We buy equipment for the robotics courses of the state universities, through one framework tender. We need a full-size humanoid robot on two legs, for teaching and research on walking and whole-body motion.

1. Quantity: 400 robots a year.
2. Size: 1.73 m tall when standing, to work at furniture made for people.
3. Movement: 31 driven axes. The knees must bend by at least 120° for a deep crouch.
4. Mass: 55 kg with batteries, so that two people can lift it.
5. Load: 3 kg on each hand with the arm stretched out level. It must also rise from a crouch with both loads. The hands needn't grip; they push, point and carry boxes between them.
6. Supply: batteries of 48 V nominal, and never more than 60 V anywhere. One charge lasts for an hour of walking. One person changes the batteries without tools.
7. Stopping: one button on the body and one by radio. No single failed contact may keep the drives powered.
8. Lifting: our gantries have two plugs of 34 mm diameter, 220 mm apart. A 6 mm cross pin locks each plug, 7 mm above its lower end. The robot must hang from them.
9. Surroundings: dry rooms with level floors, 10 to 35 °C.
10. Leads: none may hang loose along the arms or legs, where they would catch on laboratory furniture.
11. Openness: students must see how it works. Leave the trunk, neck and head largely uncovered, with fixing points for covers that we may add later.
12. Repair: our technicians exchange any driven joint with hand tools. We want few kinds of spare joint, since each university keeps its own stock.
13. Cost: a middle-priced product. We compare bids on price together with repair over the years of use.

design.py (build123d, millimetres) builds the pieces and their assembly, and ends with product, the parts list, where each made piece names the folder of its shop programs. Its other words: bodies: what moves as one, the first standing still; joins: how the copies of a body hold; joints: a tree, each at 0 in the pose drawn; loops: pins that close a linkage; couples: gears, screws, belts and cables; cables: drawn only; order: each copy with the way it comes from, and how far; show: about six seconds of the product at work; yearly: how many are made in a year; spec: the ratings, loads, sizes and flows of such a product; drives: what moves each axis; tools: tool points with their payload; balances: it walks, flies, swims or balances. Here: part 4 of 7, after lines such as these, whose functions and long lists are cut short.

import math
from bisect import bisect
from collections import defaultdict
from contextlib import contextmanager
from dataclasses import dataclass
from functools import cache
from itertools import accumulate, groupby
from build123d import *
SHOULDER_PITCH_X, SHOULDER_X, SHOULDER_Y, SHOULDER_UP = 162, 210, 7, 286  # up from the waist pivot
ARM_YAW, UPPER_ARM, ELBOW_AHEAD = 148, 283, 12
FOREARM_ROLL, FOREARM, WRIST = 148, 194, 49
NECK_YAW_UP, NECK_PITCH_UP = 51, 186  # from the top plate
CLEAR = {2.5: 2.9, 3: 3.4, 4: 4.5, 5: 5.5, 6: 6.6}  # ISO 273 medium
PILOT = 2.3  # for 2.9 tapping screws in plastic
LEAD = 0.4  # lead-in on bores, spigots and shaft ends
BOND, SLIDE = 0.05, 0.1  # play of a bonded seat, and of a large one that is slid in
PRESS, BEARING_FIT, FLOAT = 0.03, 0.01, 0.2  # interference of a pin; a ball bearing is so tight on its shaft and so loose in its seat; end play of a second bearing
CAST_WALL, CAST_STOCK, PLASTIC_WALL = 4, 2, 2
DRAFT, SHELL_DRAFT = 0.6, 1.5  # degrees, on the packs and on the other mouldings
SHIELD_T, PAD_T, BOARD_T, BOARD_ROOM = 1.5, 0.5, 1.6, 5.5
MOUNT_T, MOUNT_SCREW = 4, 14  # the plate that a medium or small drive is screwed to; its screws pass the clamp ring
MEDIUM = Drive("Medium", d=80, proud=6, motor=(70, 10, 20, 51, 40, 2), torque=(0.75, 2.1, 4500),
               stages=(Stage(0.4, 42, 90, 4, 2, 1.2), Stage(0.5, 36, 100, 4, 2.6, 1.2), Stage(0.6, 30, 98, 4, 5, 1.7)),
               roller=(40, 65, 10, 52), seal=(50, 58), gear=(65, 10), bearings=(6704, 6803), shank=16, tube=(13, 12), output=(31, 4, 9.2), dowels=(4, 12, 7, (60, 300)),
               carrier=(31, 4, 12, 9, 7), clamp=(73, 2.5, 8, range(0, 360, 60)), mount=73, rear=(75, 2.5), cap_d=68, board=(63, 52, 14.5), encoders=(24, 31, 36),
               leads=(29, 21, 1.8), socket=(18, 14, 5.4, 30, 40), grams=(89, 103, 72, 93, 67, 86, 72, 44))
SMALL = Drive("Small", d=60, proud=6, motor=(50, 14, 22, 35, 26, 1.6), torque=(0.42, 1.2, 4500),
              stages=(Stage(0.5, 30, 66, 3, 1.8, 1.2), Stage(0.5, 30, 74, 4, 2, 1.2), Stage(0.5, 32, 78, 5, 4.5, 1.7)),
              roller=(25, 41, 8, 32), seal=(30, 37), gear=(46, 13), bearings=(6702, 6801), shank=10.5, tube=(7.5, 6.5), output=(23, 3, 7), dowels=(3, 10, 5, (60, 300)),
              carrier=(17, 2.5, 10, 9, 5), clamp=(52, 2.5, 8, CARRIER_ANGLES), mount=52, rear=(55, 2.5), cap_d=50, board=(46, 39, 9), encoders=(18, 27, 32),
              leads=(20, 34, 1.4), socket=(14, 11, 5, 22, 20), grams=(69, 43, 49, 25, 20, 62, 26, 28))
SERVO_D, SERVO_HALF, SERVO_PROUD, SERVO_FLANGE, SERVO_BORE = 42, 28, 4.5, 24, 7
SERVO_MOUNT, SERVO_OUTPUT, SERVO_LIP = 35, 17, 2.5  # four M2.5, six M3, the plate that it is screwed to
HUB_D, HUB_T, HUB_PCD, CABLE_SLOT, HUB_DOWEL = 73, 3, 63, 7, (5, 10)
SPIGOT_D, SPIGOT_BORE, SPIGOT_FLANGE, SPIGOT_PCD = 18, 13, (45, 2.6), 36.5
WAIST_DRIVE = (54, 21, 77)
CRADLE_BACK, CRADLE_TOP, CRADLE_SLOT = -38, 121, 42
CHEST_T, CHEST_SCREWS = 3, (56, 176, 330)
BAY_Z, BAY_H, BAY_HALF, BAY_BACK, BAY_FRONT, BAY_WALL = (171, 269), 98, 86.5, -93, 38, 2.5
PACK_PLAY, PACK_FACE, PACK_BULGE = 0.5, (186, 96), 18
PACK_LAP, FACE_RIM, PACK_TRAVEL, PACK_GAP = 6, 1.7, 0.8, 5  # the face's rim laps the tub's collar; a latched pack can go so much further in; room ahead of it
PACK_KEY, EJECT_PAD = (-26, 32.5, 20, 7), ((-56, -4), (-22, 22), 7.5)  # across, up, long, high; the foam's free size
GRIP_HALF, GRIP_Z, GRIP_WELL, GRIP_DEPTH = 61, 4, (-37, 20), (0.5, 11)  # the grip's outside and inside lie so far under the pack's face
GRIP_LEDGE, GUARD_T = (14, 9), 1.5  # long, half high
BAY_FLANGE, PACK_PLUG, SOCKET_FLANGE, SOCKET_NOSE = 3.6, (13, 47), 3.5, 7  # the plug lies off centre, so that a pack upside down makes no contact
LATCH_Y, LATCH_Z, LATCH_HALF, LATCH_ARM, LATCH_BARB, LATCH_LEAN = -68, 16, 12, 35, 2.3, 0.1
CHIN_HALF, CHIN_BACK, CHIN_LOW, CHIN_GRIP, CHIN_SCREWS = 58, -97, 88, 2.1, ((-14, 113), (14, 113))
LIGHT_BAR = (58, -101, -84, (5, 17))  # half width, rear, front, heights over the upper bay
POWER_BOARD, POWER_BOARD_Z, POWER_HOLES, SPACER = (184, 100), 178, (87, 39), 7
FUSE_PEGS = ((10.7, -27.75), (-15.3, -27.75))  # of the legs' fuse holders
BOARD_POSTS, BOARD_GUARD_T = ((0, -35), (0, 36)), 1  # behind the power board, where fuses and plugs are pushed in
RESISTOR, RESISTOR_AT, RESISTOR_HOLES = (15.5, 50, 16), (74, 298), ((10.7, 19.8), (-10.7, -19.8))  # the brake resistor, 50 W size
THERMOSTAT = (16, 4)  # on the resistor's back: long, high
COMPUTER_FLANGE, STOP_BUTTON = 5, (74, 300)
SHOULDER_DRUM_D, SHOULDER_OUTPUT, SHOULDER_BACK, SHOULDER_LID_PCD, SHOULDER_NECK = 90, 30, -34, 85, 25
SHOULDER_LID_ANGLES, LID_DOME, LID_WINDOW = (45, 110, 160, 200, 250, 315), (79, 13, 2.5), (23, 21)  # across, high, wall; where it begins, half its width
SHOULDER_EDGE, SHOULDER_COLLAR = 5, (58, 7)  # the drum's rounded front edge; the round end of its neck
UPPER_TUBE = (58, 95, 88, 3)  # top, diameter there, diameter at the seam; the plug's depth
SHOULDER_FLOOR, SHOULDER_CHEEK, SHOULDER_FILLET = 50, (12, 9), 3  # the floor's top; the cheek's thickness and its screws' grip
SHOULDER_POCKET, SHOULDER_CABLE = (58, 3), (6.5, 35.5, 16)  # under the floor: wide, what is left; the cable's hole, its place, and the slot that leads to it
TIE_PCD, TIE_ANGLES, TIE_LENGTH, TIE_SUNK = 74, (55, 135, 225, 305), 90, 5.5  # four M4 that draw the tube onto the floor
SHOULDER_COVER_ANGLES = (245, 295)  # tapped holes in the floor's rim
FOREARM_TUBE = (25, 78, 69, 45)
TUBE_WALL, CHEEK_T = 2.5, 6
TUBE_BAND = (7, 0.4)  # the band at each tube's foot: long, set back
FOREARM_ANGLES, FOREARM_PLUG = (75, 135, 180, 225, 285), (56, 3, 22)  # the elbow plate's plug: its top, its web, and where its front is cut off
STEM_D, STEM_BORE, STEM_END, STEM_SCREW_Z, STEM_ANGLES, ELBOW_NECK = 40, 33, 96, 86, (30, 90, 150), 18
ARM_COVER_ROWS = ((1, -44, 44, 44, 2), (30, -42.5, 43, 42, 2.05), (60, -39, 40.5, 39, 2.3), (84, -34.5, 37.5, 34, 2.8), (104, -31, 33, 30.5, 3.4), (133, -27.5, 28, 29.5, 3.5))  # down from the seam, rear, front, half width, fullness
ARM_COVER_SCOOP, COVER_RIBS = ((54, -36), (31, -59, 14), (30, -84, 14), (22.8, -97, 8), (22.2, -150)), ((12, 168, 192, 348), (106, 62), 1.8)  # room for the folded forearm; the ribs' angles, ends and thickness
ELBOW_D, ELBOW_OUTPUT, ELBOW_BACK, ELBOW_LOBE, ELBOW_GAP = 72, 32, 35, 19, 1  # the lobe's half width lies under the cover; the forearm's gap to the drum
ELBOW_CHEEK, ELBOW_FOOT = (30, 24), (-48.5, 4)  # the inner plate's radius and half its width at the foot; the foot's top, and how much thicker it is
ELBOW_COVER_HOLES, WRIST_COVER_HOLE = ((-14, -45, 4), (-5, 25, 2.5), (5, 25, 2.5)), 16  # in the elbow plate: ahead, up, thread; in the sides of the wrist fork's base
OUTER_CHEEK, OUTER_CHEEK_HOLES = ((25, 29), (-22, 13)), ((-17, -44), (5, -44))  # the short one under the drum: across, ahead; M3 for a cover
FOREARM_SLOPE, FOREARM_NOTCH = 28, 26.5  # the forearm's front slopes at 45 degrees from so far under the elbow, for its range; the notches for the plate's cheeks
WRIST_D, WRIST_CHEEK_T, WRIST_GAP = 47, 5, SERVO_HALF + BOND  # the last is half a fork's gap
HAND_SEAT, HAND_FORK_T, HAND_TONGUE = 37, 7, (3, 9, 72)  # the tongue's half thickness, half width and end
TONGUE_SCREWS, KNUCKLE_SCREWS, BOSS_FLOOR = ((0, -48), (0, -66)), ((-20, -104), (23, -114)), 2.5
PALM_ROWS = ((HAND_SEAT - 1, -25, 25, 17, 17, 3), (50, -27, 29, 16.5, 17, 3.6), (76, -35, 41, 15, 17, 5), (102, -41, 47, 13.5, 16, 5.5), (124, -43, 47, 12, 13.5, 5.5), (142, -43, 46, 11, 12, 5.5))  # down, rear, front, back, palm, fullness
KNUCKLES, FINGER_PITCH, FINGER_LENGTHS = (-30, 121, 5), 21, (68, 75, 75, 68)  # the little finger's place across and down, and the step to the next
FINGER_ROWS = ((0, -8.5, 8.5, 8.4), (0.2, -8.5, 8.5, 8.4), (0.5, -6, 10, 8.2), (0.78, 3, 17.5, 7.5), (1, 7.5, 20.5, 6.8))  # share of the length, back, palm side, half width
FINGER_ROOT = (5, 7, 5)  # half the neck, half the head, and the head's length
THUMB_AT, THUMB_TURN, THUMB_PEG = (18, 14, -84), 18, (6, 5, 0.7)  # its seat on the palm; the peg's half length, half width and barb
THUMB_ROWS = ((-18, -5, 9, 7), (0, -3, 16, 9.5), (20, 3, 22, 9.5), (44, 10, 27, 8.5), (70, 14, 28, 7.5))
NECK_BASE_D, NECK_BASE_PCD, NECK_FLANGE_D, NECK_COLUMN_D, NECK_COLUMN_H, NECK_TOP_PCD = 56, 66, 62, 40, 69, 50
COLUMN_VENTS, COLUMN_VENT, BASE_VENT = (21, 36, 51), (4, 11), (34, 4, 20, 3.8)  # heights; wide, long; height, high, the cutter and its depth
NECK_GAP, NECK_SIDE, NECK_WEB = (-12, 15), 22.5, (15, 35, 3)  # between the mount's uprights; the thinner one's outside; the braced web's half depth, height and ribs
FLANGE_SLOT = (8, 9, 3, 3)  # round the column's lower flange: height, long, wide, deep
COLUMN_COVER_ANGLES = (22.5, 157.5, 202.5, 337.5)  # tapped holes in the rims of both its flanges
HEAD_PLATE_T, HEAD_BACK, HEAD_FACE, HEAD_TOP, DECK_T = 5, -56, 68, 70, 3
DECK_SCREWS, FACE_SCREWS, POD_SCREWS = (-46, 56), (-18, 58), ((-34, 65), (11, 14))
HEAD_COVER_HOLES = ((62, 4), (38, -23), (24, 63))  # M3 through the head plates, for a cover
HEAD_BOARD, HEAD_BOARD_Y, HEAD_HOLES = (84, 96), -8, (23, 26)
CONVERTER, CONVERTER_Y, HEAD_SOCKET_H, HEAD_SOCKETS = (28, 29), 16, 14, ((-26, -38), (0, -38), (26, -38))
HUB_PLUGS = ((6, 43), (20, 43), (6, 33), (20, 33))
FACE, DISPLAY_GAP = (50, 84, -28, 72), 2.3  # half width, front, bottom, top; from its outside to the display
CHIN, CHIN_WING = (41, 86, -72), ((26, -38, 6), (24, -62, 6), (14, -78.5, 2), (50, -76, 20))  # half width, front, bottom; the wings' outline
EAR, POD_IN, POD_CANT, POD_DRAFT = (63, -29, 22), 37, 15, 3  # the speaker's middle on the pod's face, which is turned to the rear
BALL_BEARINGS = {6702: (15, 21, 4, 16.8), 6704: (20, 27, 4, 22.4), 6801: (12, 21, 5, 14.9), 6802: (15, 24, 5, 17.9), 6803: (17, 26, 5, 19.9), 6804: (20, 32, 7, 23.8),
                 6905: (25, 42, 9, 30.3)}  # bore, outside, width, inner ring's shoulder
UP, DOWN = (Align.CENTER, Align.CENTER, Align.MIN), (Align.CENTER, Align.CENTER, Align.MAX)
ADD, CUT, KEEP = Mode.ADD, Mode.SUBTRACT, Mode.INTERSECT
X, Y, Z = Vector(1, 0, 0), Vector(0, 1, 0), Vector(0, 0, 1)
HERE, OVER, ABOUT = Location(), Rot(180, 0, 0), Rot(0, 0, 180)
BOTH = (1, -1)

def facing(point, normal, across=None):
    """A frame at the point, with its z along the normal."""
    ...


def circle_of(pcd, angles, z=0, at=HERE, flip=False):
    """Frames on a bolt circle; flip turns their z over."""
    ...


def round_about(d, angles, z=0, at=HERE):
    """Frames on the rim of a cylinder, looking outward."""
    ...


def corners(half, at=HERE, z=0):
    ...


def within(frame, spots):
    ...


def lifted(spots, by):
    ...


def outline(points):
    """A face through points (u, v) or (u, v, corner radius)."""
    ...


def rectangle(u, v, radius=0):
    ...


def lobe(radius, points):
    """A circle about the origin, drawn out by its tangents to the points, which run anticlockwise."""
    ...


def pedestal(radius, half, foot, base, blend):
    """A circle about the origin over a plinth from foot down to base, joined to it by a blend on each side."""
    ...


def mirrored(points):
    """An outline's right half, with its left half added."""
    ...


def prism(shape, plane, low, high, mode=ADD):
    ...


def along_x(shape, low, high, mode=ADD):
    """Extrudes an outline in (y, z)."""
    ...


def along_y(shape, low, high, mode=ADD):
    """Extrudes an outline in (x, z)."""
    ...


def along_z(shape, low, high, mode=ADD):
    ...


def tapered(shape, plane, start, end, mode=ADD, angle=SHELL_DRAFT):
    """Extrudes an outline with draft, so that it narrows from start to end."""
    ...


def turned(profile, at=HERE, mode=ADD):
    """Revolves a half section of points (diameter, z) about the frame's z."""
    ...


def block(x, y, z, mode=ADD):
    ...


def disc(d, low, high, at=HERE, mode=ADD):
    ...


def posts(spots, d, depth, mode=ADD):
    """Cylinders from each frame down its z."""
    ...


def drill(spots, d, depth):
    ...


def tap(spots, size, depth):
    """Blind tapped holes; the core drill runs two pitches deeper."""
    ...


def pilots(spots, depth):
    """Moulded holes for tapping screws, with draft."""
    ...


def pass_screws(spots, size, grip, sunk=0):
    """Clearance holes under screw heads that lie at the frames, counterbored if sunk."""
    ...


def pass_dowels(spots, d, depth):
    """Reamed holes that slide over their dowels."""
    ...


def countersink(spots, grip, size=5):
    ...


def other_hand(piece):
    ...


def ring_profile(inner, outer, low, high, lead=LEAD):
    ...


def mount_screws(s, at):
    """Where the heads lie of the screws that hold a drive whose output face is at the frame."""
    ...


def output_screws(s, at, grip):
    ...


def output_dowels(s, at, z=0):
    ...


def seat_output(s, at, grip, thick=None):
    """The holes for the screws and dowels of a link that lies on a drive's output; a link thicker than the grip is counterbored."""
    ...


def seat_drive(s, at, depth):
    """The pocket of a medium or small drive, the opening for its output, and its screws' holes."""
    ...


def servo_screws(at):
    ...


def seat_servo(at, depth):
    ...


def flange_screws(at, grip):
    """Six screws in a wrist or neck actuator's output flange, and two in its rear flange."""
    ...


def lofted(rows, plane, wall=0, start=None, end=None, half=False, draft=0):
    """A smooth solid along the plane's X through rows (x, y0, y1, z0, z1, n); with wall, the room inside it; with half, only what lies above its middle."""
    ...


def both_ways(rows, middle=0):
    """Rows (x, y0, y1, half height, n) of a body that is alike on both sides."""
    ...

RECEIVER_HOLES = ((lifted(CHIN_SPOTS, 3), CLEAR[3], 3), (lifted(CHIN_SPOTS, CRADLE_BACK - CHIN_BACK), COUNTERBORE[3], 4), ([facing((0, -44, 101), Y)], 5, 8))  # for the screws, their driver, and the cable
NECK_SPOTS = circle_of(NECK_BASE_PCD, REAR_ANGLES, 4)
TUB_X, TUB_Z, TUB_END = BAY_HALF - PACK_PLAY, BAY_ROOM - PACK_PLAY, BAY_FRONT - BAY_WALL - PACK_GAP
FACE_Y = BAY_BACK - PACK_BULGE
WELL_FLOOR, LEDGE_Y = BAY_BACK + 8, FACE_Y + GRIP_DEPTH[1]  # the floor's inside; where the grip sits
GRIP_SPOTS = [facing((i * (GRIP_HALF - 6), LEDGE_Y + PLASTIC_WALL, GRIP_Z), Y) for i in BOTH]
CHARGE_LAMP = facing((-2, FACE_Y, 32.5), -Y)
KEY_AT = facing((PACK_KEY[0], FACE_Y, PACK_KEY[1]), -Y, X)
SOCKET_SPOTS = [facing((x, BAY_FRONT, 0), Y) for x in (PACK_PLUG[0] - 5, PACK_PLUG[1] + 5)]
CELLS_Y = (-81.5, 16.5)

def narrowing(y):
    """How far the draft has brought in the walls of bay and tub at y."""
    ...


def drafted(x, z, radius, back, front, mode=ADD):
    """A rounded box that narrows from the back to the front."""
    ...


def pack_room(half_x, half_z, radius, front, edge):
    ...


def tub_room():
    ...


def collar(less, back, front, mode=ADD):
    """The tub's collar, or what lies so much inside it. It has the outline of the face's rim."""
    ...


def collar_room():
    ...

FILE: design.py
def make_pack_tub():
    """A latch on each side, against whose ledges the bay's foam pad holds it. Fingers through the side frames press them in, and the pad starts the pack out."""
    side, tip, root, half, slot = TUB_X - narrowing(LATCH_Y), LATCH_Y - 2, LATCH_Y + LATCH_ARM, LATCH_HALF, 1.2
    gap = [(root, half), (root, half + slot), (tip - slot, half + slot), (tip - slot, -half - slot), (root, -half - slot), (root, -half), (tip, -half), (tip, half)]
    barb = [(side - 0.3, LATCH_Y), (side + LATCH_BARB, LATCH_Y + LATCH_LEAN), (side + LATCH_BARB, LATCH_Y + 2), (side - 0.3, LATCH_Y + 10)]
    with BuildPart() as tub:
        add(pack_room(TUB_X, TUB_Z, 5, TUB_END, 3))
        collar(0, BAY_BACK - PACK_LAP, BAY_BACK)
        add([tub_room(), collar_room()], mode=CUT)
        for i in BOTH:
            along_z([(i * x, y) for x, y in barb], LATCH_Z - half, LATCH_Z + half)
            along_x([(y, LATCH_Z + z) for y, z in gap], i * (TUB_X - 5), i * TUB_X, CUT)
        block((PACK_PLUG[0] - 0.1, PACK_PLUG[1] + 0.1), (TUB_END - PLASTIC_WALL, TUB_END), (-7.1, 7.1), CUT)
    return tub.part


def face_body(rim=0, wall=0):
    """The pack face's outside, or the room inside its rim and its front wall."""
    (wide, high), front = PACK_FACE, FACE_Y + wall
    with BuildPart() as body:
        for y, less_wide, less_high in ((BAY_BACK, 0, 0), (BAY_BACK - PACK_LAP - 0.2, 0.2, 0.2), (front, 26 - wall, 7 - wall)):
            with BuildSketch(Plane.XZ.offset(-y)):
                RectangleRounded(wide - less_wide - 2 * rim, high - less_high - 2 * rim, 11 - rim)
        loft(ruled=True)
    return body.part


def grip_ledges(less=0):
    """The two ledges in the well's ends, or what lies so much inside them. They are hollow, so that the heads of the grip's screws lie far from the cells."""
    (long, half), outer = GRIP_LEDGE, GRIP_HALF + PLASTIC_WALL - 0.5
    with BuildPart() as ledges:
        for i in BOTH:
            foot = rectangle(sorted((i * (GRIP_HALF - long + less), i * (outer - less))), (GRIP_Z - half + less, GRIP_Z + half - less), 3.5 - less)
            extrude(Plane.XZ.offset(-WELL_FLOOR) * foot, WELL_FLOOR - LEDGE_Y - less, dir=-Y, taper=DRAFT)
    return ledges.part


def make_pack_face():
    (low, top), wall, (x, z, long, high) = GRIP_WELL, PLASTIC_WALL, PACK_KEY
    with BuildPart() as rebate:  # for the tub's collar, which is bonded in it all round
        add(face_body(FACE_RIM, wall))
        block((-100, 100), (FACE_Y, BAY_BACK - PACK_LAP), (-60, 60), CUT)
        fillet(rebate.edges().group_by(Axis.Y)[0], 0.3)
    with BuildPart() as room:
        add(face_body(3.2, wall))
        drafted((-GRIP_HALF - wall, GRIP_HALF + wall), (low - wall, top + wall), 8, FACE_Y, WELL_FLOOR, CUT)
        fillet(room.edges().group_by(Axis.Y)[0], 0.6)
    with BuildPart() as well:  # for the fingers
        drafted((-GRIP_HALF, GRIP_HALF), (low, top), 6, FACE_Y, WELL_FLOOR - wall)
        fillet(well.faces().sort_by(Axis.Y)[-1].edges(), 1)
    with BuildPart() as face:
        add(face_body())
        add([room.part, rebate.part], mode=CUT)
        drafted((-GRIP_HALF - wall, GRIP_HALF + wall), (low - wall, top + wall), 8, FACE_Y, WELL_FLOOR)
        add(well.part, mode=CUT)
        add(grip_ledges())
        add(grip_ledges(wall), mode=CUT)
        along_y(rectangle((x - long / 2, x + long / 2), (z - high / 2, z + high / 2), 3.4), FACE_Y, FACE_Y + 0.6, CUT)  # the key's seat
        drill([CHARGE_LAMP, KEY_AT], 3.1, wall)
        pass_screws(GRIP_SPOTS, 3, wall)
    return face.part


def make_pack_key():
    """It switches the pack on and off."""
    _, _, long, high = PACK_KEY
    with BuildPart() as key:
        along_z(rectangle((0.1 - long / 2, long / 2 - 0.1), (0.1 - high / 2, high / 2 - 0.1), 3.3), -0.6, 0.4)
        disc(2.9, -PLASTIC_WALL - 1, -0.6)
    return key.part


def make_eject_pad():
    x, z, free = EJECT_PAD
    with BuildPart() as pad:  # half as thick again as its room
        block(x, (BAY_FRONT - BAY_WALL - free, BAY_FRONT - BAY_WALL), z)
    return pad.part


def make_pack_grip():
    """It lies under the pack's face, so that a fall on the back goes through the face's rim into the bay."""
    with BuildPart() as grip:
        along_x(rectangle((FACE_Y + GRIP_DEPTH[0], LEDGE_Y), (GRIP_Z - 11, GRIP_Z + 11), 4), 0.4 - GRIP_HALF, GRIP_HALF - 0.4)
        drill(GRIP_SPOTS, PILOT, 10.5)
    return grip.part


def make_cell_block():
    """39 cells of size 18650 stand between two holders; the management board and the plug lie at the front."""
    pitch = 19.5
    with BuildPart() as cells:
        block((-80, 80), CELLS_Y, (33, 37))
        along_x([*((y, PLASTIC_WALL + 0.1 - TUB_Z + narrowing(y)) for y in CELLS_Y), (CELLS_Y[1], -32), (CELLS_Y[0], -32)], -79, 79)
        posts([Pos((i - 3.5) * pitch, CELLS_Y[0] + 10 + j * pitch, 33) for i in range(8) for j in range(5) if i or j], 18.4, 65)
        block((-70, 70), (CELLS_Y[1], CELLS_Y[1] + 8), (-36, 36))
        block(PACK_PLUG, (CELLS_Y[1] + 8, TUB_END), (-7, 7))
        block((PACK_PLUG[0] + 2, PACK_PLUG[1] - 2), (TUB_END - SOCKET_NOSE, TUB_END), (-4, 4), CUT)
        block((-60, -20), (CELLS_Y[1] + 8, TUB_END - PLASTIC_WALL), (-30, 30))  # it stops on the tub's end
    return cells.part


def make_cell_guard():
    """It bridges the two cell holders: if the well's floor is knocked in, it lands here and not on the cans. The leads of key and lamp pass its notch."""
    with BuildPart() as plate:
        along_y(rectangle((-76, 76), (-41, 37), 3), CELLS_Y[0] - GUARD_T, CELLS_Y[0])
        block((PACK_KEY[0] - 4, CHARGE_LAMP.position.X + 4), (CELLS_Y[0] - GUARD_T, CELLS_Y[0]), (31, 37), CUT)
    return plate.part


def make_charge_lamp():
    with BuildPart() as lamp:
        turned([(0, -PLASTIC_WALL - 1), (4, -PLASTIC_WALL - 1), (4, -PLASTIC_WALL), (3, -PLASTIC_WALL), (3, 0.5, 1), (0, 0.5)])
    return lamp.part


def make_bay_socket():
    """Its flange lies inside the bay's end wall; its floating nose enters the pack's plug and stops short of that one's floor."""
    (left, right), wall = PACK_PLUG, BAY_FRONT - BAY_WALL
    with BuildPart() as socket:
        block(PACK_PLUG, (wall, BAY_FRONT + 5), (-7, 7))
        block((left - 9, right + 9), (wall - SOCKET_FLANGE, wall), (-10, 10))
        block((left + 2.5, right - 2.5), (TUB_END - SOCKET_NOSE + 1.5, wall), (-4, 4))
        drill(lifted(SOCKET_SPOTS, -BAY_WALL), 3, SOCKET_FLANGE)
    return socket.part


def receiver_cover_body(wall=0):
    """The cover's outside, or the room so far inside it. A bay between the waist drives reaches the cradle."""
    front, top = WAIST_DRIVE[1] + MEDIUM.end - 1.5 - wall, CRADLE_TOP + wall
    with BuildPart() as body:
        tapered(rectangle((wall - CHIN_HALF, CHIN_HALF - wall), (CHIN_BACK + wall, front), 14 - wall), Plane.XY, top, 80, angle=DRAFT)
        along_x([(0, top), (CHIN_BACK + wall, top), (CHIN_BACK + 0.6 + wall, CHIN_LOW + wall, 18 - wall), (-56 - wall / 2, CHIN_LOW + wall, 6 - wall), (0, CHIN_LOW + 50 + wall)], -CHIN_HALF, CHIN_HALF, KEEP)
        tapered(rectangle((wall - 21, 21 - wall), (front - 6, CRADLE_BACK - wall), 3 - wall), Plane.XY, top, 105 + wall, angle=DRAFT)
    return body.part


def receiver_cover_moulding():
    with BuildPart() as cover:
        add(receiver_cover_body())
        add(receiver_cover_body(PLASTIC_WALL), mode=CUT)
    return cover.part


def make_receiver_cover():
    """It hangs under the packs, behind the waist drives' caps, and holds the wireless stop's receiver."""
    with BuildPart() as cover:
        add(receiver_cover_moulding())
        for holes in RECEIVER_HOLES:
            drill(*holes)
    return cover.part


def make_inline_connector():
    with BuildPart() as connector:
        along_z(rectangle((-6, 6), (-19, 19), 2), 0, 7)
    return connector.part


def make_stop_receiver():
    with BuildPart() as receiver:
        along_z(rectangle((-30, 30), (-78, -60), 3), CHIN_LOW + PLASTIC_WALL, CHIN_LOW + PLASTIC_WALL + 14)
    return receiver.part


def make_light_bar():
    half, back, front, high = LIGHT_BAR
    with BuildPart() as bar:
        along_x(rectangle((back, front), high, 2), -half, half)
    return bar.part


def make_light_bar_holder():
    half, back, front, (low, top) = LIGHT_BAR
    with BuildPart() as holder:
        along_x(rectangle((back + 2, front + 6), (0, top + 2), 1.5), -half - 4, half + 4)
        block((-half - 0.2, half + 0.2), (back, front), (low, top + 0.2), CUT)
        drill([facing((-40, front + 6, (low + top) / 2), Y)], 4, 6)
    return holder.part


def make_brake_resistor():
    wide, long, high = RESISTOR
    with BuildPart() as resistor:  # it lies on z = 0
        along_y(rectangle((-wide / 2, wide / 2), (0, high), 2), -long / 2, long / 2)
        block((-4, 4), (-THERMOSTAT[0] / 2, THERMOSTAT[0] / 2), (high, high + THERMOSTAT[1]))
        for x, y in RESISTOR_HOLES:
            block((0, x * 1.35), (y - 5, y + 5), (0, 2.5))
        drill([Pos(x, y, 2.5) for x, y in RESISTOR_HOLES], 3.2, 2.5)
    return resistor.part


def make_power_board():
    with BuildPart() as board:
        along_z(rectangle(*[(-v / 2, v / 2) for v in POWER_BOARD], 3), 0, BOARD_T)
        drill(corners(POWER_HOLES, z=BOARD_T), 3.2, BOARD_T)
        drill([Pos(*peg, BOARD_T) for peg in FUSE_PEGS], 2.4, BOARD_T)
    return board.part


def make_board_guard():
    """A tray that shuts in the power board's solder side; about the board's underside."""
    (wide, high), wall = (v / 2 + 0.2 for v in POWER_BOARD), BOARD_GUARD_T
    with BuildPart() as guard:
        along_z(rectangle((-wide - wall, wide + wall), (-high - wall, high + wall), 3 + wall), -SPACER, 0)
        along_z(rectangle((-wide, wide), (-high, high), 3), wall - SPACER, 0, CUT)
        posts([Pos(*post) for post in BOARD_POSTS], 4, SPACER)
        drill(corners(POWER_HOLES), 6.4, SPACER)  # for the spacers
    return guard.part


def make_computer(size, holes):
    wide, high, deep = size
    with BuildPart() as computer:  # a closed module with a finned lid
        along_z(rectangle((-wide / 2, wide / 2), (-high / 2, high / 2), 4), 0, COMPUTER_FLANGE)
        block((12 - wide / 2, wide / 2 - 12), (-high / 2, high / 2), (COMPUTER_FLANGE, deep))
        with Locations((0, 0, deep)):
            with GridLocations(6, 1, round((wide - 30) / 6), 1):
                Box(3.5, high, deep / 3, align=DOWN, mode=CUT)
        pass_screws(corners(holes, z=COMPUTER_FLANGE), 3, COMPUTER_FLANGE)
    return computer.part


def make_stop_button():
    with BuildPart() as button:  # the panel's face is z = 0
        turned([(0, 27), (30, 27, 7), (30, 13), (13, 13), (13, 5), (20, 5), (20, 0), (16, 0), (16, -9.5), (0, -9.5)])
        block((-5.5, 5.5), (-5.5, 5.5), (-28, -9.5))
    return button.part


def make_stop_button_nut():
    with BuildPart() as nut:
        turned(ring_profile(16, 20, -CHEST_T - 4, -CHEST_T, 0.3))
    return nut.part


# ================================================================ arm; drum and shoulder plate lie about the shoulder's centre
SHOULDER_FLANGE = facing((SHOULDER_PITCH_X - SHOULDER_X, 0, 0), X, -Y)
SHOULDER_ROLL = facing((0, SHOULDER_OUTPUT, 0), Y, -X)
SHOULDER_GRIP = 4
LID_BEARING_Z = SHOULDER_BACK - SHOULDER_OUTPUT - LID_DOME[1] - 1
LID_SCREWS = circle_of(SHOULDER_LID_PCD, SHOULDER_LID_ANGLES, SHOULDER_BACK - SHOULDER_OUTPUT - 2, flip=True)
SHOULDER_OUTLINE = lobe(SHOULDER_DRUM_D / 2, [(SHOULDER_FLANGE.position.X, i * SHOULDER_NECK) for i in BOTH])
ROLL_OUTPUT = facing((0, SHOULDER_OUTPUT, 0), Y, -Z)
ARM_YAW_DRIVE = facing((0, 0, -ARM_YAW), -Z, Y)
# about the output of the drive in each tube's foot
TIE_SCREWS = circle_of(TIE_PCD, TIE_ANGLES, SHOULDER_FLOOR + TIE_SUNK - ARM_YAW, flip=True)
FOREARM_SCREWS = round_about(FOREARM_TUBE[1], FOREARM_ANGLES, FOREARM_TUBE[0] + FOREARM_TUBE[3] - 6.5 - FOREARM_ROLL)


def make_shoulder_drum():
    neck, front = SHOULDER_FLANGE.position.X, SHOULDER_OUTPUT + MEDIUM.front + MOUNT_T
    with BuildPart() as drum:
        along_y(SHOULDER_OUTLINE, SHOULDER_BACK, front)
        fillet(drum.faces().sort_by(Axis.Y)[-1].edges(), SHOULDER_EDGE)
        turned([(SHOULDER_COLLAR[0], 0), (120, 0), (120, SHOULDER_COLLAR[1]), (SHOULDER_COLLAR[0], SHOULDER_COLLAR[1])], SHOULDER_FLANGE, CUT)
        seat_drive(MEDIUM, SHOULDER_ROLL, 70)
        spots = output_screws(MEDIUM, SHOULDER_FLANGE, SHOULDER_GRIP)
        pass_screws(spots, 4, SHOULDER_GRIP)
        pass_dowels(output_dowels(MEDIUM, SHOULDER_FLANGE, 12), MEDIUM.dowels[0], 12)
        drill(lifted(spots, 100), 8.5, 100)  # for the screws and their driver
        along_x(rectangle((SHOULDER_BACK - 9, 6), (-3.2, 3.2), 3.1), neck, neck + 10, CUT)  # cable way
        tap(within(SHOULDER_ROLL, lifted(LID_SCREWS, -2)), 2.5, 7)
    return drum.part


def make_shoulder_lid():
    """A dome, about the roll drive's output. Its spigot carries the bearing for a rear shoulder cover."""
    face, seat, (across, high, wall), (start, half) = SHOULDER_BACK - SHOULDER_OUTPUT, BALL_BEARINGS[6804][0] + BEARING_FIT, LID_DOME, LID_WINDOW
    top = face - high
    with BuildPart() as lid:
        turned([(SHOULDER_DRUM_D, face), (SHOULDER_DRUM_D, face - 2), (across, face - 2), (across - 9, top + 3.5, 11), (36, top), (23, top), (23, top - 1), (seat, top - 1), (seat, top - 8),
                (seat - 2 * LEAD, top - 8 - LEAD), (SPIGOT_BORE, top - 8 - LEAD), (SPIGOT_BORE, top + wall), (36, top + wall), (across - 15, top + 3 + wall), (across - 7, face)])
        pass_screws(LID_SCREWS, 2.5, 2)
        along_z(rectangle((start, 60), (-half, half), 4.5), top, face - 2, CUT)
    return lid.part


def make_shoulder_plate():
    """A thick cheek on the roll drive's output, which grows out of a round floor. The upper arm tube is piloted under the floor and drawn onto it."""
    (thick, grip), (pocket, left), (hole, hole_y, slot), d, r = SHOULDER_CHEEK, SHOULDER_POCKET, SHOULDER_CABLE, UPPER_TUBE[1], SHOULDER_FILLET
    top, seat, plug, inner = -SHOULDER_FLOOR, -UPPER_TUBE[0], d - 2 * TUBE_WALL - BOND, SHOULDER_OUTPUT
    low = seat - UPPER_TUBE[3]
    with BuildPart() as plate:
        along_x([(inner - 2 * r, top - 1), (inner - 2 * r, top), (inner, top, r), (inner, 30), (inner + thick, 30), (inner + thick, top - 1)], -d / 2, d / 2)
        along_y(lobe(24, [(-d / 2, top), (-d / 2, top - 1), (d / 2, top - 1), (d / 2, top)]), 0, d, KEEP)
        disc(d, top - 1, 30, mode=KEEP)
        turned([(0, top), (d, top), (d, seat), (plug, seat), (plug, low), (pocket, low), (pocket, top - left), (0, top - left)])
        seat_output(MEDIUM, ROLL_OUTPUT, grip, thick)
        along_y(rectangle((-CABLE_SLOT / 2, CABLE_SLOT / 2), (-slot, 4), 3.4), inner, inner + thick, CUT)  # cable way
        disc(hole, low, -slot / 2, Pos(0, hole_y, 0), CUT)
        pass_screws(within(ARM_YAW_DRIVE, TIE_SCREWS), 4, top - TIE_SUNK - low, sunk=TIE_SUNK)
        tap(round_about(d, SHOULDER_COVER_ANGLES, (top + seat) / 2), 4, 7)
    return plate.part


def make_arm_tube(tube):
    """A tapered tube with a small drive in its foot; about that drive's output, with x to the front."""
    top, wide, narrow = tube[0] - ARM_YAW, tube[1], tube[2]
    foot, mouth, seat, (band, less) = SMALL.front + MOUNT_T, top + tube[3] + 1, SMALL.d, TUBE_BAND
    with BuildPart() as sleeve:
        turned([(SMALL.seal[0] + 2, foot), (narrow - 2, foot), (narrow - 2 * less, foot - 1 + less), (narrow - 2 * less, foot - band), (narrow, foot - band), (wide, mouth), (wide, top + 1),
                (wide - 2, top), (wide - 2 * TUBE_WALL + 1.2, top), (wide - 2 * TUBE_WALL, top + 0.6), (wide - 2 * TUBE_WALL, mouth),
                (narrow - 2 * TUBE_WALL, SMALL.front - 3), (seat + 2 * LEAD, SMALL.front - 3), (seat, SMALL.front - 3 + LEAD), (seat, SMALL.front), (SMALL.seal[0] + 2, SMALL.front)])
        pass_screws(mount_screws(SMALL, HERE), 3, MOUNT_T)
    return sleeve.part


def make_upper_arm_tube():
    with BuildPart() as tube:
        add(make_arm_tube(UPPER_TUBE))
        drill(circle_of(TIE_PCD, TIE_ANGLES, SMALL.front + MOUNT_T), 4, MOUNT_T + 3)
    return tube.part


def make_forearm_tube():
    """Its top follows the elbow's drum, rises behind it in a lip, and is cut down round the elbow plate's two cheeks."""
    axis, notch = -FOREARM_ROLL, FOREARM_PLUG[0] + 0.2 - FOREARM_ROLL
    with BuildPart() as tube:
        add(make_arm_tube(FOREARM_TUBE))
        disc(ELBOW_D + 2 * ELBOW_GAP, -50, 50, facing((0, 0, axis), Y), CUT)
        along_y([(-FOREARM_SLOPE / 2, axis + FOREARM_SLOPE / 2), (50, axis), (50, axis + FOREARM_SLOPE + 50)], -50, 50, CUT)
        for i in BOTH:
            block((-50, 50), (i * FOREARM_NOTCH, i * 50), (axis, notch), CUT)
        countersink(FOREARM_SCREWS, TUBE_WALL + 1, 3)
    return tube.part


# Stem and cover lie about the upper arm yaw's output, with z up the arm.
STEM_OUTPUT = facing((0, 0, 0), -Z, Y)
STEM_GRIP = 5
STEM_SPOTS = round_about(STEM_D, STEM_ANGLES, -STEM_SCREW_Z)
STEM_ACCESS = lifted(STEM_SPOTS, 22), 8.5, 22  # the cover's holes for these screws
ELBOW = Pos(0, ELBOW_AHEAD, ARM_YAW - UPPER_ARM)
ELBOW_DRIVE = facing((-ELBOW_OUTPUT, 0, 0), -X, Z)
ELBOW_FLANGE = facing((-ELBOW_OUTPUT, 0, 0), -X, -Z)
FOREARM_DRIVE = facing((0, 0, -FOREARM_ROLL), -Z, Y)


def make_arm_stem():
    with BuildPart() as stem:
        turned([(9, 0), (STEM_D - 1, 0), (STEM_D, -0.5), (STEM_D, -STEM_END), (STEM_BORE + 2 * LEAD, -STEM_END), (STEM_BORE, LEAD - STEM_END), (STEM_BORE, -STEM_GRIP), (9, -STEM_GRIP)])
        seat_output(SMALL, STEM_OUTPUT, STEM_GRIP)
        pass_screws(STEM_SPOTS, 4, 5)
    return stem.part


def elbow_outline(margin=0):
    shelf = UPPER_ARM - ARM_YAW - STEM_END + margin
    return lobe(ELBOW_D / 2 + margin, [(7 + margin, shelf), (2 - ELBOW_AHEAD - STEM_D / 2 - margin, shelf)])


def arm_cover_body(wall=0):
    """The cover's outside, or the room so far inside it."""
    with BuildSketch() as scoop:
        add(outline([*ARM_COVER_SCOOP, (60, -150), (60, ARM_COVER_SCOOP[0][1])]))
        if wall:
            offset(amount=wall)
    with BuildSketch() as lobe_front:
        add(elbow_outline(0.4))
        add(rectangle((0, 50), (0, 50)), mode=KEEP)
    with BuildPart() as body:
        add(lofted(both_ways(ARM_COVER_ROWS), "down", wall))
        along_x(scoop.sketch.face(), -50, 50, CUT)
        if wall:
            fillet([e for e in body.edges(Select.LAST).filter_by(GeomType.BSPLINE) if e.center().Y > 15 and -130 < e.center().Z < ARM_COVER_SCOOP[0][1]], 1.2)
        along_x(Pos(ELBOW_AHEAD, ARM_YAW - UPPER_ARM) * lobe_front.sketch.face(), -ELBOW_LOBE - 0.4, ELBOW_LOBE + 0.4, CUT)
        disc(ELBOW_D + 0.8, -50, 50, ELBOW * facing((0, 0, 0), X), CUT)
    return body.part


def arm_cover_moulding():
    """Its ribs centre it on the stem, and its foot sits astride the elbow's drum."""
    angles, (foot, top), thick = COVER_RIBS
    with BuildPart() as room:
        add(arm_cover_body(PLASTIC_WALL))
        for angle in angles:
            tapered(rectangle((STEM_D / 2, 50), (-thick / 2, thick / 2)), Plane(Rot(0, 0, angle)), -foot, -top, CUT, DRAFT)
    with BuildPart() as cover:
        add(arm_cover_body())
        add(room.part, mode=CUT)
    return cover.part


def make_arm_cover():
    with BuildPart() as cover:
        add(arm_cover_moulding())
        drill(*STEM_ACCESS)
    return cover.part


def make_right_elbow_drum():
    shelf, front = UPPER_ARM - ARM_YAW - STEM_END, ELBOW_OUTPUT + SMALL.front + MOUNT_T
    neck = Pos(0, -ELBOW_AHEAD, 0)
    with BuildPart() as drum:
        disc(ELBOW_D, -front, ELBOW_BACK, facing((0, 0, 0), X))
        along_x(elbow_outline(), -ELBOW_LOBE, ELBOW_LOBE)
        disc(STEM_BORE - BOND, shelf, shelf + ELBOW_NECK, neck)
        seat_drive(SMALL, ELBOW_DRIVE, 70)
        disc(ELBOW_D - 5, -ELBOW_OUTPUT - ELBOW_BACK, -ELBOW_OUTPUT - ELBOW_BACK + 4, ELBOW_DRIVE, CUT)
        disc(15, 20, shelf + ELBOW_NECK, neck, CUT)
        along_x(rectangle((-ELBOW_AHEAD - 4, 4), (24, 36.5), 4.2), 0, ELBOW_BACK, CUT)  # cable way
        tap(lifted(within(ELBOW.inverse(), STEM_SPOTS), (STEM_BORE - STEM_D) / 2), 4, 8.5)
    return drum.part


def make_left_elbow_drum():
    return other_hand(make_right_elbow_drum())


def make_right_elbow_plate():
    """A wide cheek on the elbow's output and a short one under the drum, on a C-shaped plug for the forearm."""
    (down, web, front), (radius, half), (foot, more) = FOREARM_PLUG, ELBOW_CHEEK, ELBOW_FOOT
    top, low, plug, outer = -down, -FOREARM_TUBE[0] - FOREARM_TUBE[3], FOREARM_TUBE[1] - 2 * TUBE_WALL - 0.1, ELBOW_OUTPUT + CHEEK_T
    with BuildPart() as plate:
        along_x(lobe(radius, [(-half, top), (half, top)]), -outer, more - ELBOW_OUTPUT)
        block((-ELBOW_OUTPUT, 0), (-50, 50), (foot, 50), CUT)
        block(*OUTER_CHEEK, (top, 0))
        disc(ELBOW_D + 2 * ELBOW_GAP, 0, 50, facing((0, 0, 0), X), CUT)
        drill([facing((OUTER_CHEEK[0][1], y, z), X) for y, z in OUTER_CHEEK_HOLES], 3, OUTER_CHEEK[0][1] - OUTER_CHEEK[0][0])
        disc(plug, low, top)
        disc(plug - 16, low, top - web, mode=CUT)
        block((-50, 50), (front, 50), (low, top), CUT)
        seat_output(SMALL, ELBOW_FLANGE, CHEEK_T)
        along_x(rectangle((-3.2, 3.2), (top + 6, 4), 3.1), -50, -22, CUT)  # cable way
        disc(10, low, top, Pos(-20, 0, 0), CUT)
        drill(lifted(within(FOREARM_DRIVE, FOREARM_SCREWS), -TUBE_WALL), 3, 8.5)
        for y, z, size in ELBOW_COVER_HOLES:
            drill([facing((-outer, y, z), -X)], size, CHEEK_T + more)
    return plate.part


def make_left_elbow_plate():
    return other_hand(make_right_elbow_plate())


# Wrist fork and wrist body lie about the wrist's pitch axis; hand fork and hand about its roll axis.
WRIST_OUTPUT = facing((0, 0, FOREARM - FOREARM_ROLL), -Z, X)
WRIST_PITCH = facing((0, 0, 0), -X, Z)
WRIST_ROLL = facing((0, 0, 0), Y, Z)
THUMB = Pos(-THUMB_AT[0], *THUMB_AT[1:]) * Rot(THUMB_TURN, 0, 0)
THUMB_PLANE = Plane(Pos(THUMB_AT[0], 0, 0) * THUMB * Plane.YZ.location)
FINGER_SEATS = [Pos(0, KNUCKLES[0] + k * FINGER_PITCH, -KNUCKLES[1] - k * KNUCKLES[2]) for k in range(len(FINGER_LENGTHS))]


def make_wrist_fork():
    top, outer = FOREARM - FOREARM_ROLL, SERVO_HALF + WRIST_CHEEK_T
    with BuildPart() as fork:
        along_x(lobe(15, [(19, top - 8), (-19, top - 8)]), -outer, outer)
        along_z(rectangle((-outer, outer), (-31, 31), 11), top - 8, top)
        block((-WRIST_GAP, WRIST_GAP), (-40, 40), (-20, top - 8), CUT)
        seat_output(SMALL, WRIST_OUTPUT, 5, 8)
        disc(9, top - 8, top, mode=CUT)
        pass_screws(sum(flange_screws(WRIST_PITCH, WRIST_CHEEK_T), []), 3, WRIST_CHEEK_T)
        along_x(rectangle((-3.2, 3.2), (-4, top - 11), 3.1), SERVO_HALF, outer, CUT)  # cable way
        along_x([(0, 16, 2.6), (12, top - 11, 2.6), (-12, top - 11, 2.6)], -outer, -SERVO_HALF, CUT)
        tap([facing((i * outer, j * WRIST_COVER_HOLE, top - 4), i * X) for i in BOTH for j in BOTH], 3, 6)
    return fork.part

def make_wrist_body():
    """Two crossed drums, each with a pocket for its actuator."""
    half = SERVO_HALF - SERVO_PROUD + SERVO_LIP
    side = pedestal(WRIST_D / 2, half, WRIST_D / 2 - WRIST, -WRIST - WRIST_D, 4.2)
    with BuildPart() as wrist:
        along_x(side, -half, half)
        along_y(Pos(0, -WRIST) * ABOUT * pedestal(WRIST_D / 2, half + 1, WRIST_D / 2 - WRIST, -WRIST - WRIST_D, 4.2), -half - 1, half + 1, KEEP)
        seat_servo(WRIST_PITCH, 60)
        seat_servo(Pos(0, 0, -WRIST) * WRIST_ROLL, 60)
    return wrist.part


def hand_spots(places, x, way=1):
    return [facing((way * x, y, z), way * X) for y, z in places]


def make_hand_fork():
    outer, floor, (thick, half, end) = SERVO_HALF + WRIST_CHEEK_T, HAND_FORK_T - HAND_SEAT, HAND_TONGUE
    with BuildPart() as fork:
        along_y(lobe(23, [(-17, -HAND_SEAT), (17, -HAND_SEAT)]), -outer, outer)
        along_x(mirrored([(26, -HAND_SEAT), (outer, -24, 20), (outer, 30)]), -30, 30, KEEP)
        along_x(rectangle((-WRIST_GAP, WRIST_GAP), (floor, 50), 4.2), -30, 30, CUT)
        for frame in (WRIST_ROLL, ABOUT * WRIST_ROLL):
            disc(27, outer - 2, outer, frame, CUT)
        pass_screws(sum(flange_screws(WRIST_ROLL, WRIST_CHEEK_T - 2), []), 3, WRIST_CHEEK_T - 2)
        disc(SERVO_BORE + 1, -outer, outer, WRIST_ROLL, CUT)
        block((-thick, thick), (-half, half), (-end, -HAND_SEAT))  # the tongue that the hand's shells grip
        pass_screws(hand_spots(TONGUE_SCREWS, thick), 3, 2 * thick)
    return fork.part


def hand_body(palm, wall=0):
    """Half of the hand from its parting toward +x, or the room so far inside it. It is open at the wrist and stepped at the knuckles."""
    rows = tuple((down, rear, front, -high[palm], high[palm], n) for down, rear, front, *high, n in PALM_ROWS)
    steps = [(seat.position.Y + i * FINGER_PITCH / 2 + wall, seat.position.Z + wall) for seat in FINGER_SEATS for i in (-1, 1)]
    edge = [(-60, wall - HAND_SEAT), (-60, steps[0][1]), *steps[1:-1], (60, steps[-1][1]), (60, wall - HAND_SEAT)]
    with BuildPart() as body:
        add(lofted(rows, "down", wall, half=True, draft=SHELL_DRAFT))
        if palm:  # the thumb's seat
            tapered(rectangle((wall - 11, 11 - wall), (wall - 14, 19 - wall), 8 - wall), THUMB_PLANE, 0, THUMB_AT[0] - wall)
        tapered(edge, Plane.YZ, -1, 25, KEEP, 1)
    return body.part


def finger_notches():
    neck = FINGER_ROOT[0] + 0.1
    with BuildPart() as notches:
        for seat in FINGER_SEATS:
            tapered(rectangle((-neck - 0.1, neck + 0.1), (-2, 5)), Plane(seat * Plane.YZ.location), -1, neck, angle=1)
    return notches.part


def hand_bosses():
    return hand_spots(TONGUE_SCREWS, HAND_TONGUE[0]) + hand_spots(KNUCKLE_SCREWS, 0)


def palm_wells():
    with BuildPart() as wells:
        for boss in hand_bosses():
            turned([(0, 0), (CLEAR[3], 0), (CLEAR[3], BOSS_FLOOR), (6, BOSS_FLOOR), (6.6, 20), (0, 20)], boss)
    return wells.part


def hand_shell(palm):
    """One of the hand's two shells, toward +x. Four screws pass from the palm into the back, two of them through the fork's tongue."""
    bosses = hand_bosses()
    with BuildPart() as room:
        add(hand_body(palm, PLASTIC_WALL))
        for boss in bosses:
            turned([(0, 0), (5.6 + 3.4 * palm, 0), (6.4 + 3.4 * palm, 20), (0, 20)], boss, CUT)
    with BuildPart() as shell:
        add(hand_body(palm))
        add([room.part, finger_notches()], mode=CUT)
        if palm:
            add(palm_wells(), mode=CUT)
            prism(rectangle((-THUMB_PEG[1], THUMB_PEG[1]), (-THUMB_PEG[0], THUMB_PEG[0])), THUMB_PLANE, 10, 25, CUT)
        else:
            pilots([boss * OVER for boss in bosses], 9)
    return shell.part


def make_right_hand_back():
    return hand_shell(palm=False)


def make_left_hand_back():
    return other_hand(hand_shell(palm=False))


def make_right_palm():
    return other_hand(hand_shell(palm=True))


def make_left_palm():
    return hand_shell(palm=True)


def make_finger(length):
    """A soft finger at rest, curled toward -x. The hand's shells shut round its neck."""
    neck, head, long = FINGER_ROOT
    rows = tuple((share * length, back, inner, -half, half, 3) for share, back, inner, half in FINGER_ROWS)
    with BuildPart() as finger:
        add(lofted(rows, "down, across", end=(7, "dome")))
        block((-neck, neck), (-neck, neck), (0, PLASTIC_WALL + 0.3))
        along_y(rectangle((-head, head), (PLASTIC_WALL + 0.3, PLASTIC_WALL + long), 1.5), -head, head)
    return finger.part


def make_thumb():
    """It lies on its seat at x = 0, and its barbed peg snaps through the palm."""
    long, half, barb = THUMB_PEG
    with BuildPart() as thumb:
        add(lofted(tuple((*row[:3], -row[3], row[3], 2.6) for row in THUMB_ROWS), "down, across", 0, (7, "dome"), (8, "dome")))
        block((0, 20), (-20, 20), (-30, 30), CUT)
        along_y([(z, x) for x, z in mirrored([(long, -1), (long, PLASTIC_WALL + 0.1), (long + barb, PLASTIC_WALL + 0.1), (long - 1, PLASTIC_WALL + 5)])], -half, half)
    return thumb.part


# ================================================================ neck, about the top plate's upper face
NECK_YAW = Pos(0, 0, NECK_YAW_UP - SERVO_HALF)
NECK_TOP = NECK_YAW_UP + NECK_COLUMN_H
NECK_PITCH = facing((0, 0, NECK_PITCH_UP), -X, Z)
NECK_TOP_SPOTS = circle_of(NECK_TOP_PCD, (72, 100, 260, 288), NECK_TOP + 7)


BASE_VENTS = circle_of(NECK_BASE_D + BASE_VENT[2] - 2 * BASE_VENT[3], range(0, 360, 45), BASE_VENT[0] + BASE_VENT[1])  # the disc cutter's places
COLUMN_VENT_ANGLES = range(0, 360, 45)


def make_neck_base():
    top, face, seat, foot = NECK_YAW_UP - SERVO_PROUD + SERVO_LIP, NECK_YAW_UP - SERVO_PROUD, SERVO_D + 2 * BOND, NECK_BASE_PCD + 9
    with BuildPart() as base:
        turned([(SERVO_FLANGE + 2, top), (NECK_BASE_D - 2, top), (NECK_BASE_D, top - 1), (NECK_BASE_D, 27), (NECK_BASE_D + 5, 26), (foot - 4, 4), (foot, 4), (foot, 0),
                (NECK_BASE_D - 6, 0), (NECK_BASE_D - 6, face - 4), (seat, face - 4), (seat, face), (SERVO_FLANGE + 2, face)])
        for angle in range(0, 360, 45):  # flutes, which leave eight ribs
            prism(rectangle((NECK_BASE_D / 2, 50), (-9.5, 9.5), 6.2), Plane(Rot(0, 0, angle)), 4, 27, CUT)
        pass_screws(servo_screws(NECK_YAW), 2.5, SERVO_LIP)
        pass_screws(NECK_SPOTS, 3, 4)
        drill(BASE_VENTS, BASE_VENT[2], BASE_VENT[1])
    return base.part


def make_neck_column():
    low, top = NECK_YAW_UP, NECK_TOP
    with BuildPart() as column:
        turned([(SERVO_BORE + 2, low), (NECK_FLANGE_D - 2, low), (NECK_FLANGE_D, low + 1), (NECK_FLANGE_D, low + 12), (NECK_COLUMN_D, low + 12), (NECK_COLUMN_D, top - 9), (NECK_FLANGE_D, top - 9),
                (NECK_FLANGE_D, top - 1), (NECK_FLANGE_D - 2, top), (NECK_COLUMN_D - 7, top), (NECK_COLUMN_D - 7, low + 5), (SERVO_BORE + 2, low + 5)])
        pass_screws(flange_screws(NECK_YAW, 5)[0], 3, 5)
        drill(lifted(NECK_TOP_SPOTS, -7), 3, 9)
        for z in (low + 6, top - 5):
            tap(round_about(NECK_FLANGE_D, COLUMN_COVER_ANGLES, z), 3, 6)
        for z in COLUMN_VENTS:
            with BuildSketch(*map(Plane, round_about(NECK_COLUMN_D, COLUMN_VENT_ANGLES, low + z))):
                SlotOverall(*COLUMN_VENT[::-1])
            extrude(amount=-4.5, mode=CUT)
        with BuildSketch(*map(Plane, round_about(NECK_FLANGE_D, COLUMN_VENT_ANGLES, low + FLANGE_SLOT[0]))):
            SlotOverall(*FLANGE_SLOT[1:3], rotation=90)
        extrude(amount=-FLANGE_SLOT[3], mode=CUT)
    return column.part


def make_neck_mount():
    """A box of two uprights round the pitch actuator, with a cross bar and a diagonal brace between them."""
    outer, (left, right), (deep, high, rib), half, floor = SERVO_PROUD - SERVO_HALF - SERVO_LIP, NECK_GAP, NECK_WEB, WRIST_D / 2, NECK_TOP + 7
    foot, top = NECK_FLANGE_D / 2 - 2, floor + high
    with BuildPart() as mount:
        along_x(Pos(0, NECK_PITCH_UP) * lobe(half, [(-half, floor - NECK_PITCH_UP), (half, floor - NECK_PITCH_UP)]), outer, NECK_SIDE)
        along_z([(outer, -half), (left, -foot, 12), (right, -foot, 8), (NECK_SIDE, -half), (NECK_SIDE, half), (right, foot, 8), (left, foot, 12), (outer, half)], NECK_TOP, floor)
        along_y(rectangle(NECK_GAP, (top, top + 60), 4.1), -half, half, CUT)
        for i in BOTH:
            along_y(rectangle(NECK_GAP, (floor, top + 10), 4.1), i * deep, i * half, CUT)
        along_y([(left, floor + rib, 4.1), (right - rib, top - rib, 4.1), (left, top - rib, 4.1)], -half, half, CUT)
        along_y([(left + rib, floor, 4.1), (right, floor, 4.1), (right, top - 2 * rib, 4.1)], -half, half, CUT)
        seat_servo(NECK_PITCH, 50)
        pass_screws(NECK_TOP_SPOTS, 3, 7)
    return mount.part


# ================================================================ head, about its pitch axis
HEAD_IN, HEAD_OUT = SERVO_HALF, SERVO_HALF + HEAD_PLATE_T
HEAD_MID = (HEAD_IN + HEAD_OUT) / 2
HEAD_PLATE = Location(Plane.YZ)  # the plate lies on its own z = 0
DECK_SPOTS = [Pos(i * HEAD_MID, y, HEAD_TOP + DECK_T) for y in DECK_SCREWS for i in BOTH]
FACE_SPOTS = [facing((i * HEAD_MID, HEAD_FACE + 3, z), Y) for z in FACE_SCREWS for i in BOTH]
POD_SPOTS = [facing((POD_IN + PLASTIC_WALL, y, z), X) for y, z in POD_SCREWS]
HEAD_BOARD_AT = Pos(0, HEAD_BOARD_Y, HEAD_TOP + DECK_T + SPACER)
POD_FACE = facing(EAR, X.rotate(Axis.Z, -POD_CANT), Y.rotate(Axis.Z, -POD_CANT))
SPEAKER = POD_FACE * Pos(0, 0, -PLASTIC_WALL)
CHIN_CAMERA = facing((0, 80, -54), Y, X)


def make_head_plate():
    with BuildPart() as plate:
        along_z([(-34, -22, 12), (20, -30, 20), (HEAD_FACE, -30), (HEAD_FACE, HEAD_TOP), (HEAD_BACK, HEAD_TOP, 3), (HEAD_BACK, 14, 10)], 0, HEAD_PLATE_T)
        along_z(rectangle((20, HEAD_FACE - 13), (-16, 16), 6), 0, HEAD_PLATE_T, CUT)
        along_z(rectangle((-8, HEAD_FACE - 13), (24, HEAD_TOP - 14), 6), 0, HEAD_PLATE_T, CUT)
        along_z(rectangle((HEAD_BACK + 9, -16), (12, 48), 6), 0, HEAD_PLATE_T, CUT)
        disc(SERVO_BORE + 1, 0, HEAD_PLATE_T, mode=CUT)
        pass_screws(circle_of(SERVO_OUTPUT, range(0, 360, 60), HEAD_PLATE_T), 3, HEAD_PLATE_T)
        drill([Pos(y, z, HEAD_PLATE_T) for y, z in POD_SCREWS + HEAD_COVER_HOLES], 3, HEAD_PLATE_T)
        tap([facing((y, HEAD_TOP, HEAD_PLATE_T / 2), Y) for y in DECK_SCREWS], 3, 8)
        tap([facing((HEAD_FACE, z, HEAD_PLATE_T / 2), X) for z in FACE_SCREWS], 3, 8)
    return plate.part


def make_head_deck():
    with BuildPart() as deck:  # it lies on z = 0
        along_z(rectangle((-HEAD_OUT - 4, HEAD_OUT + 4), (HEAD_BACK, HEAD_FACE - 2), 5), 0, DECK_T)
        along_z(rectangle((-14, 14), (-38, 52), 6), 0, DECK_T, CUT)
        pass_screws(lifted(DECK_SPOTS, -HEAD_TOP), 3, DECK_T)
        drill(corners(HEAD_HOLES, Pos(0, HEAD_BOARD_Y, DECK_T)), 3, DECK_T)
    return deck.part


def make_head_board():
    with BuildPart() as board:
        along_z(rectangle(*[(-v / 2, v / 2) for v in HEAD_BOARD], 6), 0, BOARD_T)
        drill(corners(HEAD_HOLES, z=BOARD_T), 3.2, BOARD_T)
    return board.part


def make_head_converter():
    side, high = CONVERTER
    with BuildPart() as module:
        block((-side / 2, side / 2), (-side / 2, side / 2), (0, high))
        with Locations((0, 0, high)):
            with GridLocations(5, 1, 5, 1):
                Box(3, side, high - 11, align=DOWN, mode=CUT)
    return module.part


def make_head_socket():
    with BuildPart() as socket:
        along_z(rectangle((-6, 6), (-4, 4), 1), 0, HEAD_SOCKET_H)
    return socket.part


def make_camera_hub():
    """With its finned sink, its plugs, and the head cable's connector underneath."""
    back = HEAD_BACK + 1
    with BuildPart() as hub:
        along_y(rectangle((0.5 - HEAD_IN, HEAD_IN - 0.5), (26, HEAD_TOP), 3), back, -40)
        for k in range(6):
            block((-25 + 3.6 * k, -23.6 + 3.6 * k), (back - 8, back), (28, 48))
        for x, z in HUB_PLUGS:
            along_y(rectangle((x - 5.5, x + 5.5), (z - 3.2, z + 3.2), 1.5), back - 11, back)
        along_z(rectangle((-9, 17), (back - 5, -41), 4), 4, 26)
        posts([facing((x, back - 7, 20), -Y) for x in (-4, 12)], 4.5, 2)
    return hub.part


def face_frame_body(wall=0):
    """Display tray and chin from the head plates forward, or the room so far inside them."""
    (half, front, bottom, top), (wide, ahead, low) = FACE, CHIN
    with BuildPart() as chin:
        tapered(rectangle((1.4 * wall - wide, wide - 1.4 * wall), (low - 10, bottom + 8), 3), Plane.XZ, wall - HEAD_FACE, -ahead - 1, angle=1)
        along_x([(HEAD_FACE - wall, low + wall / 2), (ahead - wall, low + 5 + wall, 3 - wall), (ahead - wall, bottom - 10, 8), (front - 7 - wall, bottom + 4), (HEAD_FACE - wall, bottom + 5)], -wide, wide, KEEP)
    with BuildPart() as body:
        tapered(rectangle((wall - half, half - wall), (bottom + wall, top - wall), 8 - wall), Plane.XZ, wall - HEAD_FACE, (5 + wall) * bool(wall) - front, angle=1)
        if wall:
            fillet(body.edges().group_by(Axis.Y)[-1], wall / 2)
        add(chin.part)
    return body.part


def face_frame_holes():
    """What the mould's front half forms: the display's seat, the windows and the screws' wells."""
    half, front, bottom, top = FACE
    with BuildPart() as holes:
        tapered(rectangle((1.8 - half, half - 1.8), (bottom + 1.8, top - 1.8), 6.2), Plane.XZ, -front, 5 - front, angle=1)
        along_y(rectangle((-20, 20), (-10, 50), 6), front - 5 - PLASTIC_WALL, front)
        prism(rectangle((-32.1, 32.1), (-9.1, 9.1), 4), Plane(CHIN_CAMERA), CHIN[1] - PLASTIC_WALL - CHIN_CAMERA.position.Y, 12)
        for spot in FACE_SPOTS:
            turned([(0, -3), (CLEAR[3], -3), (CLEAR[3], 0), (6.2, 0), (6.6, 10), (0, 10)], spot)
    return holes.part
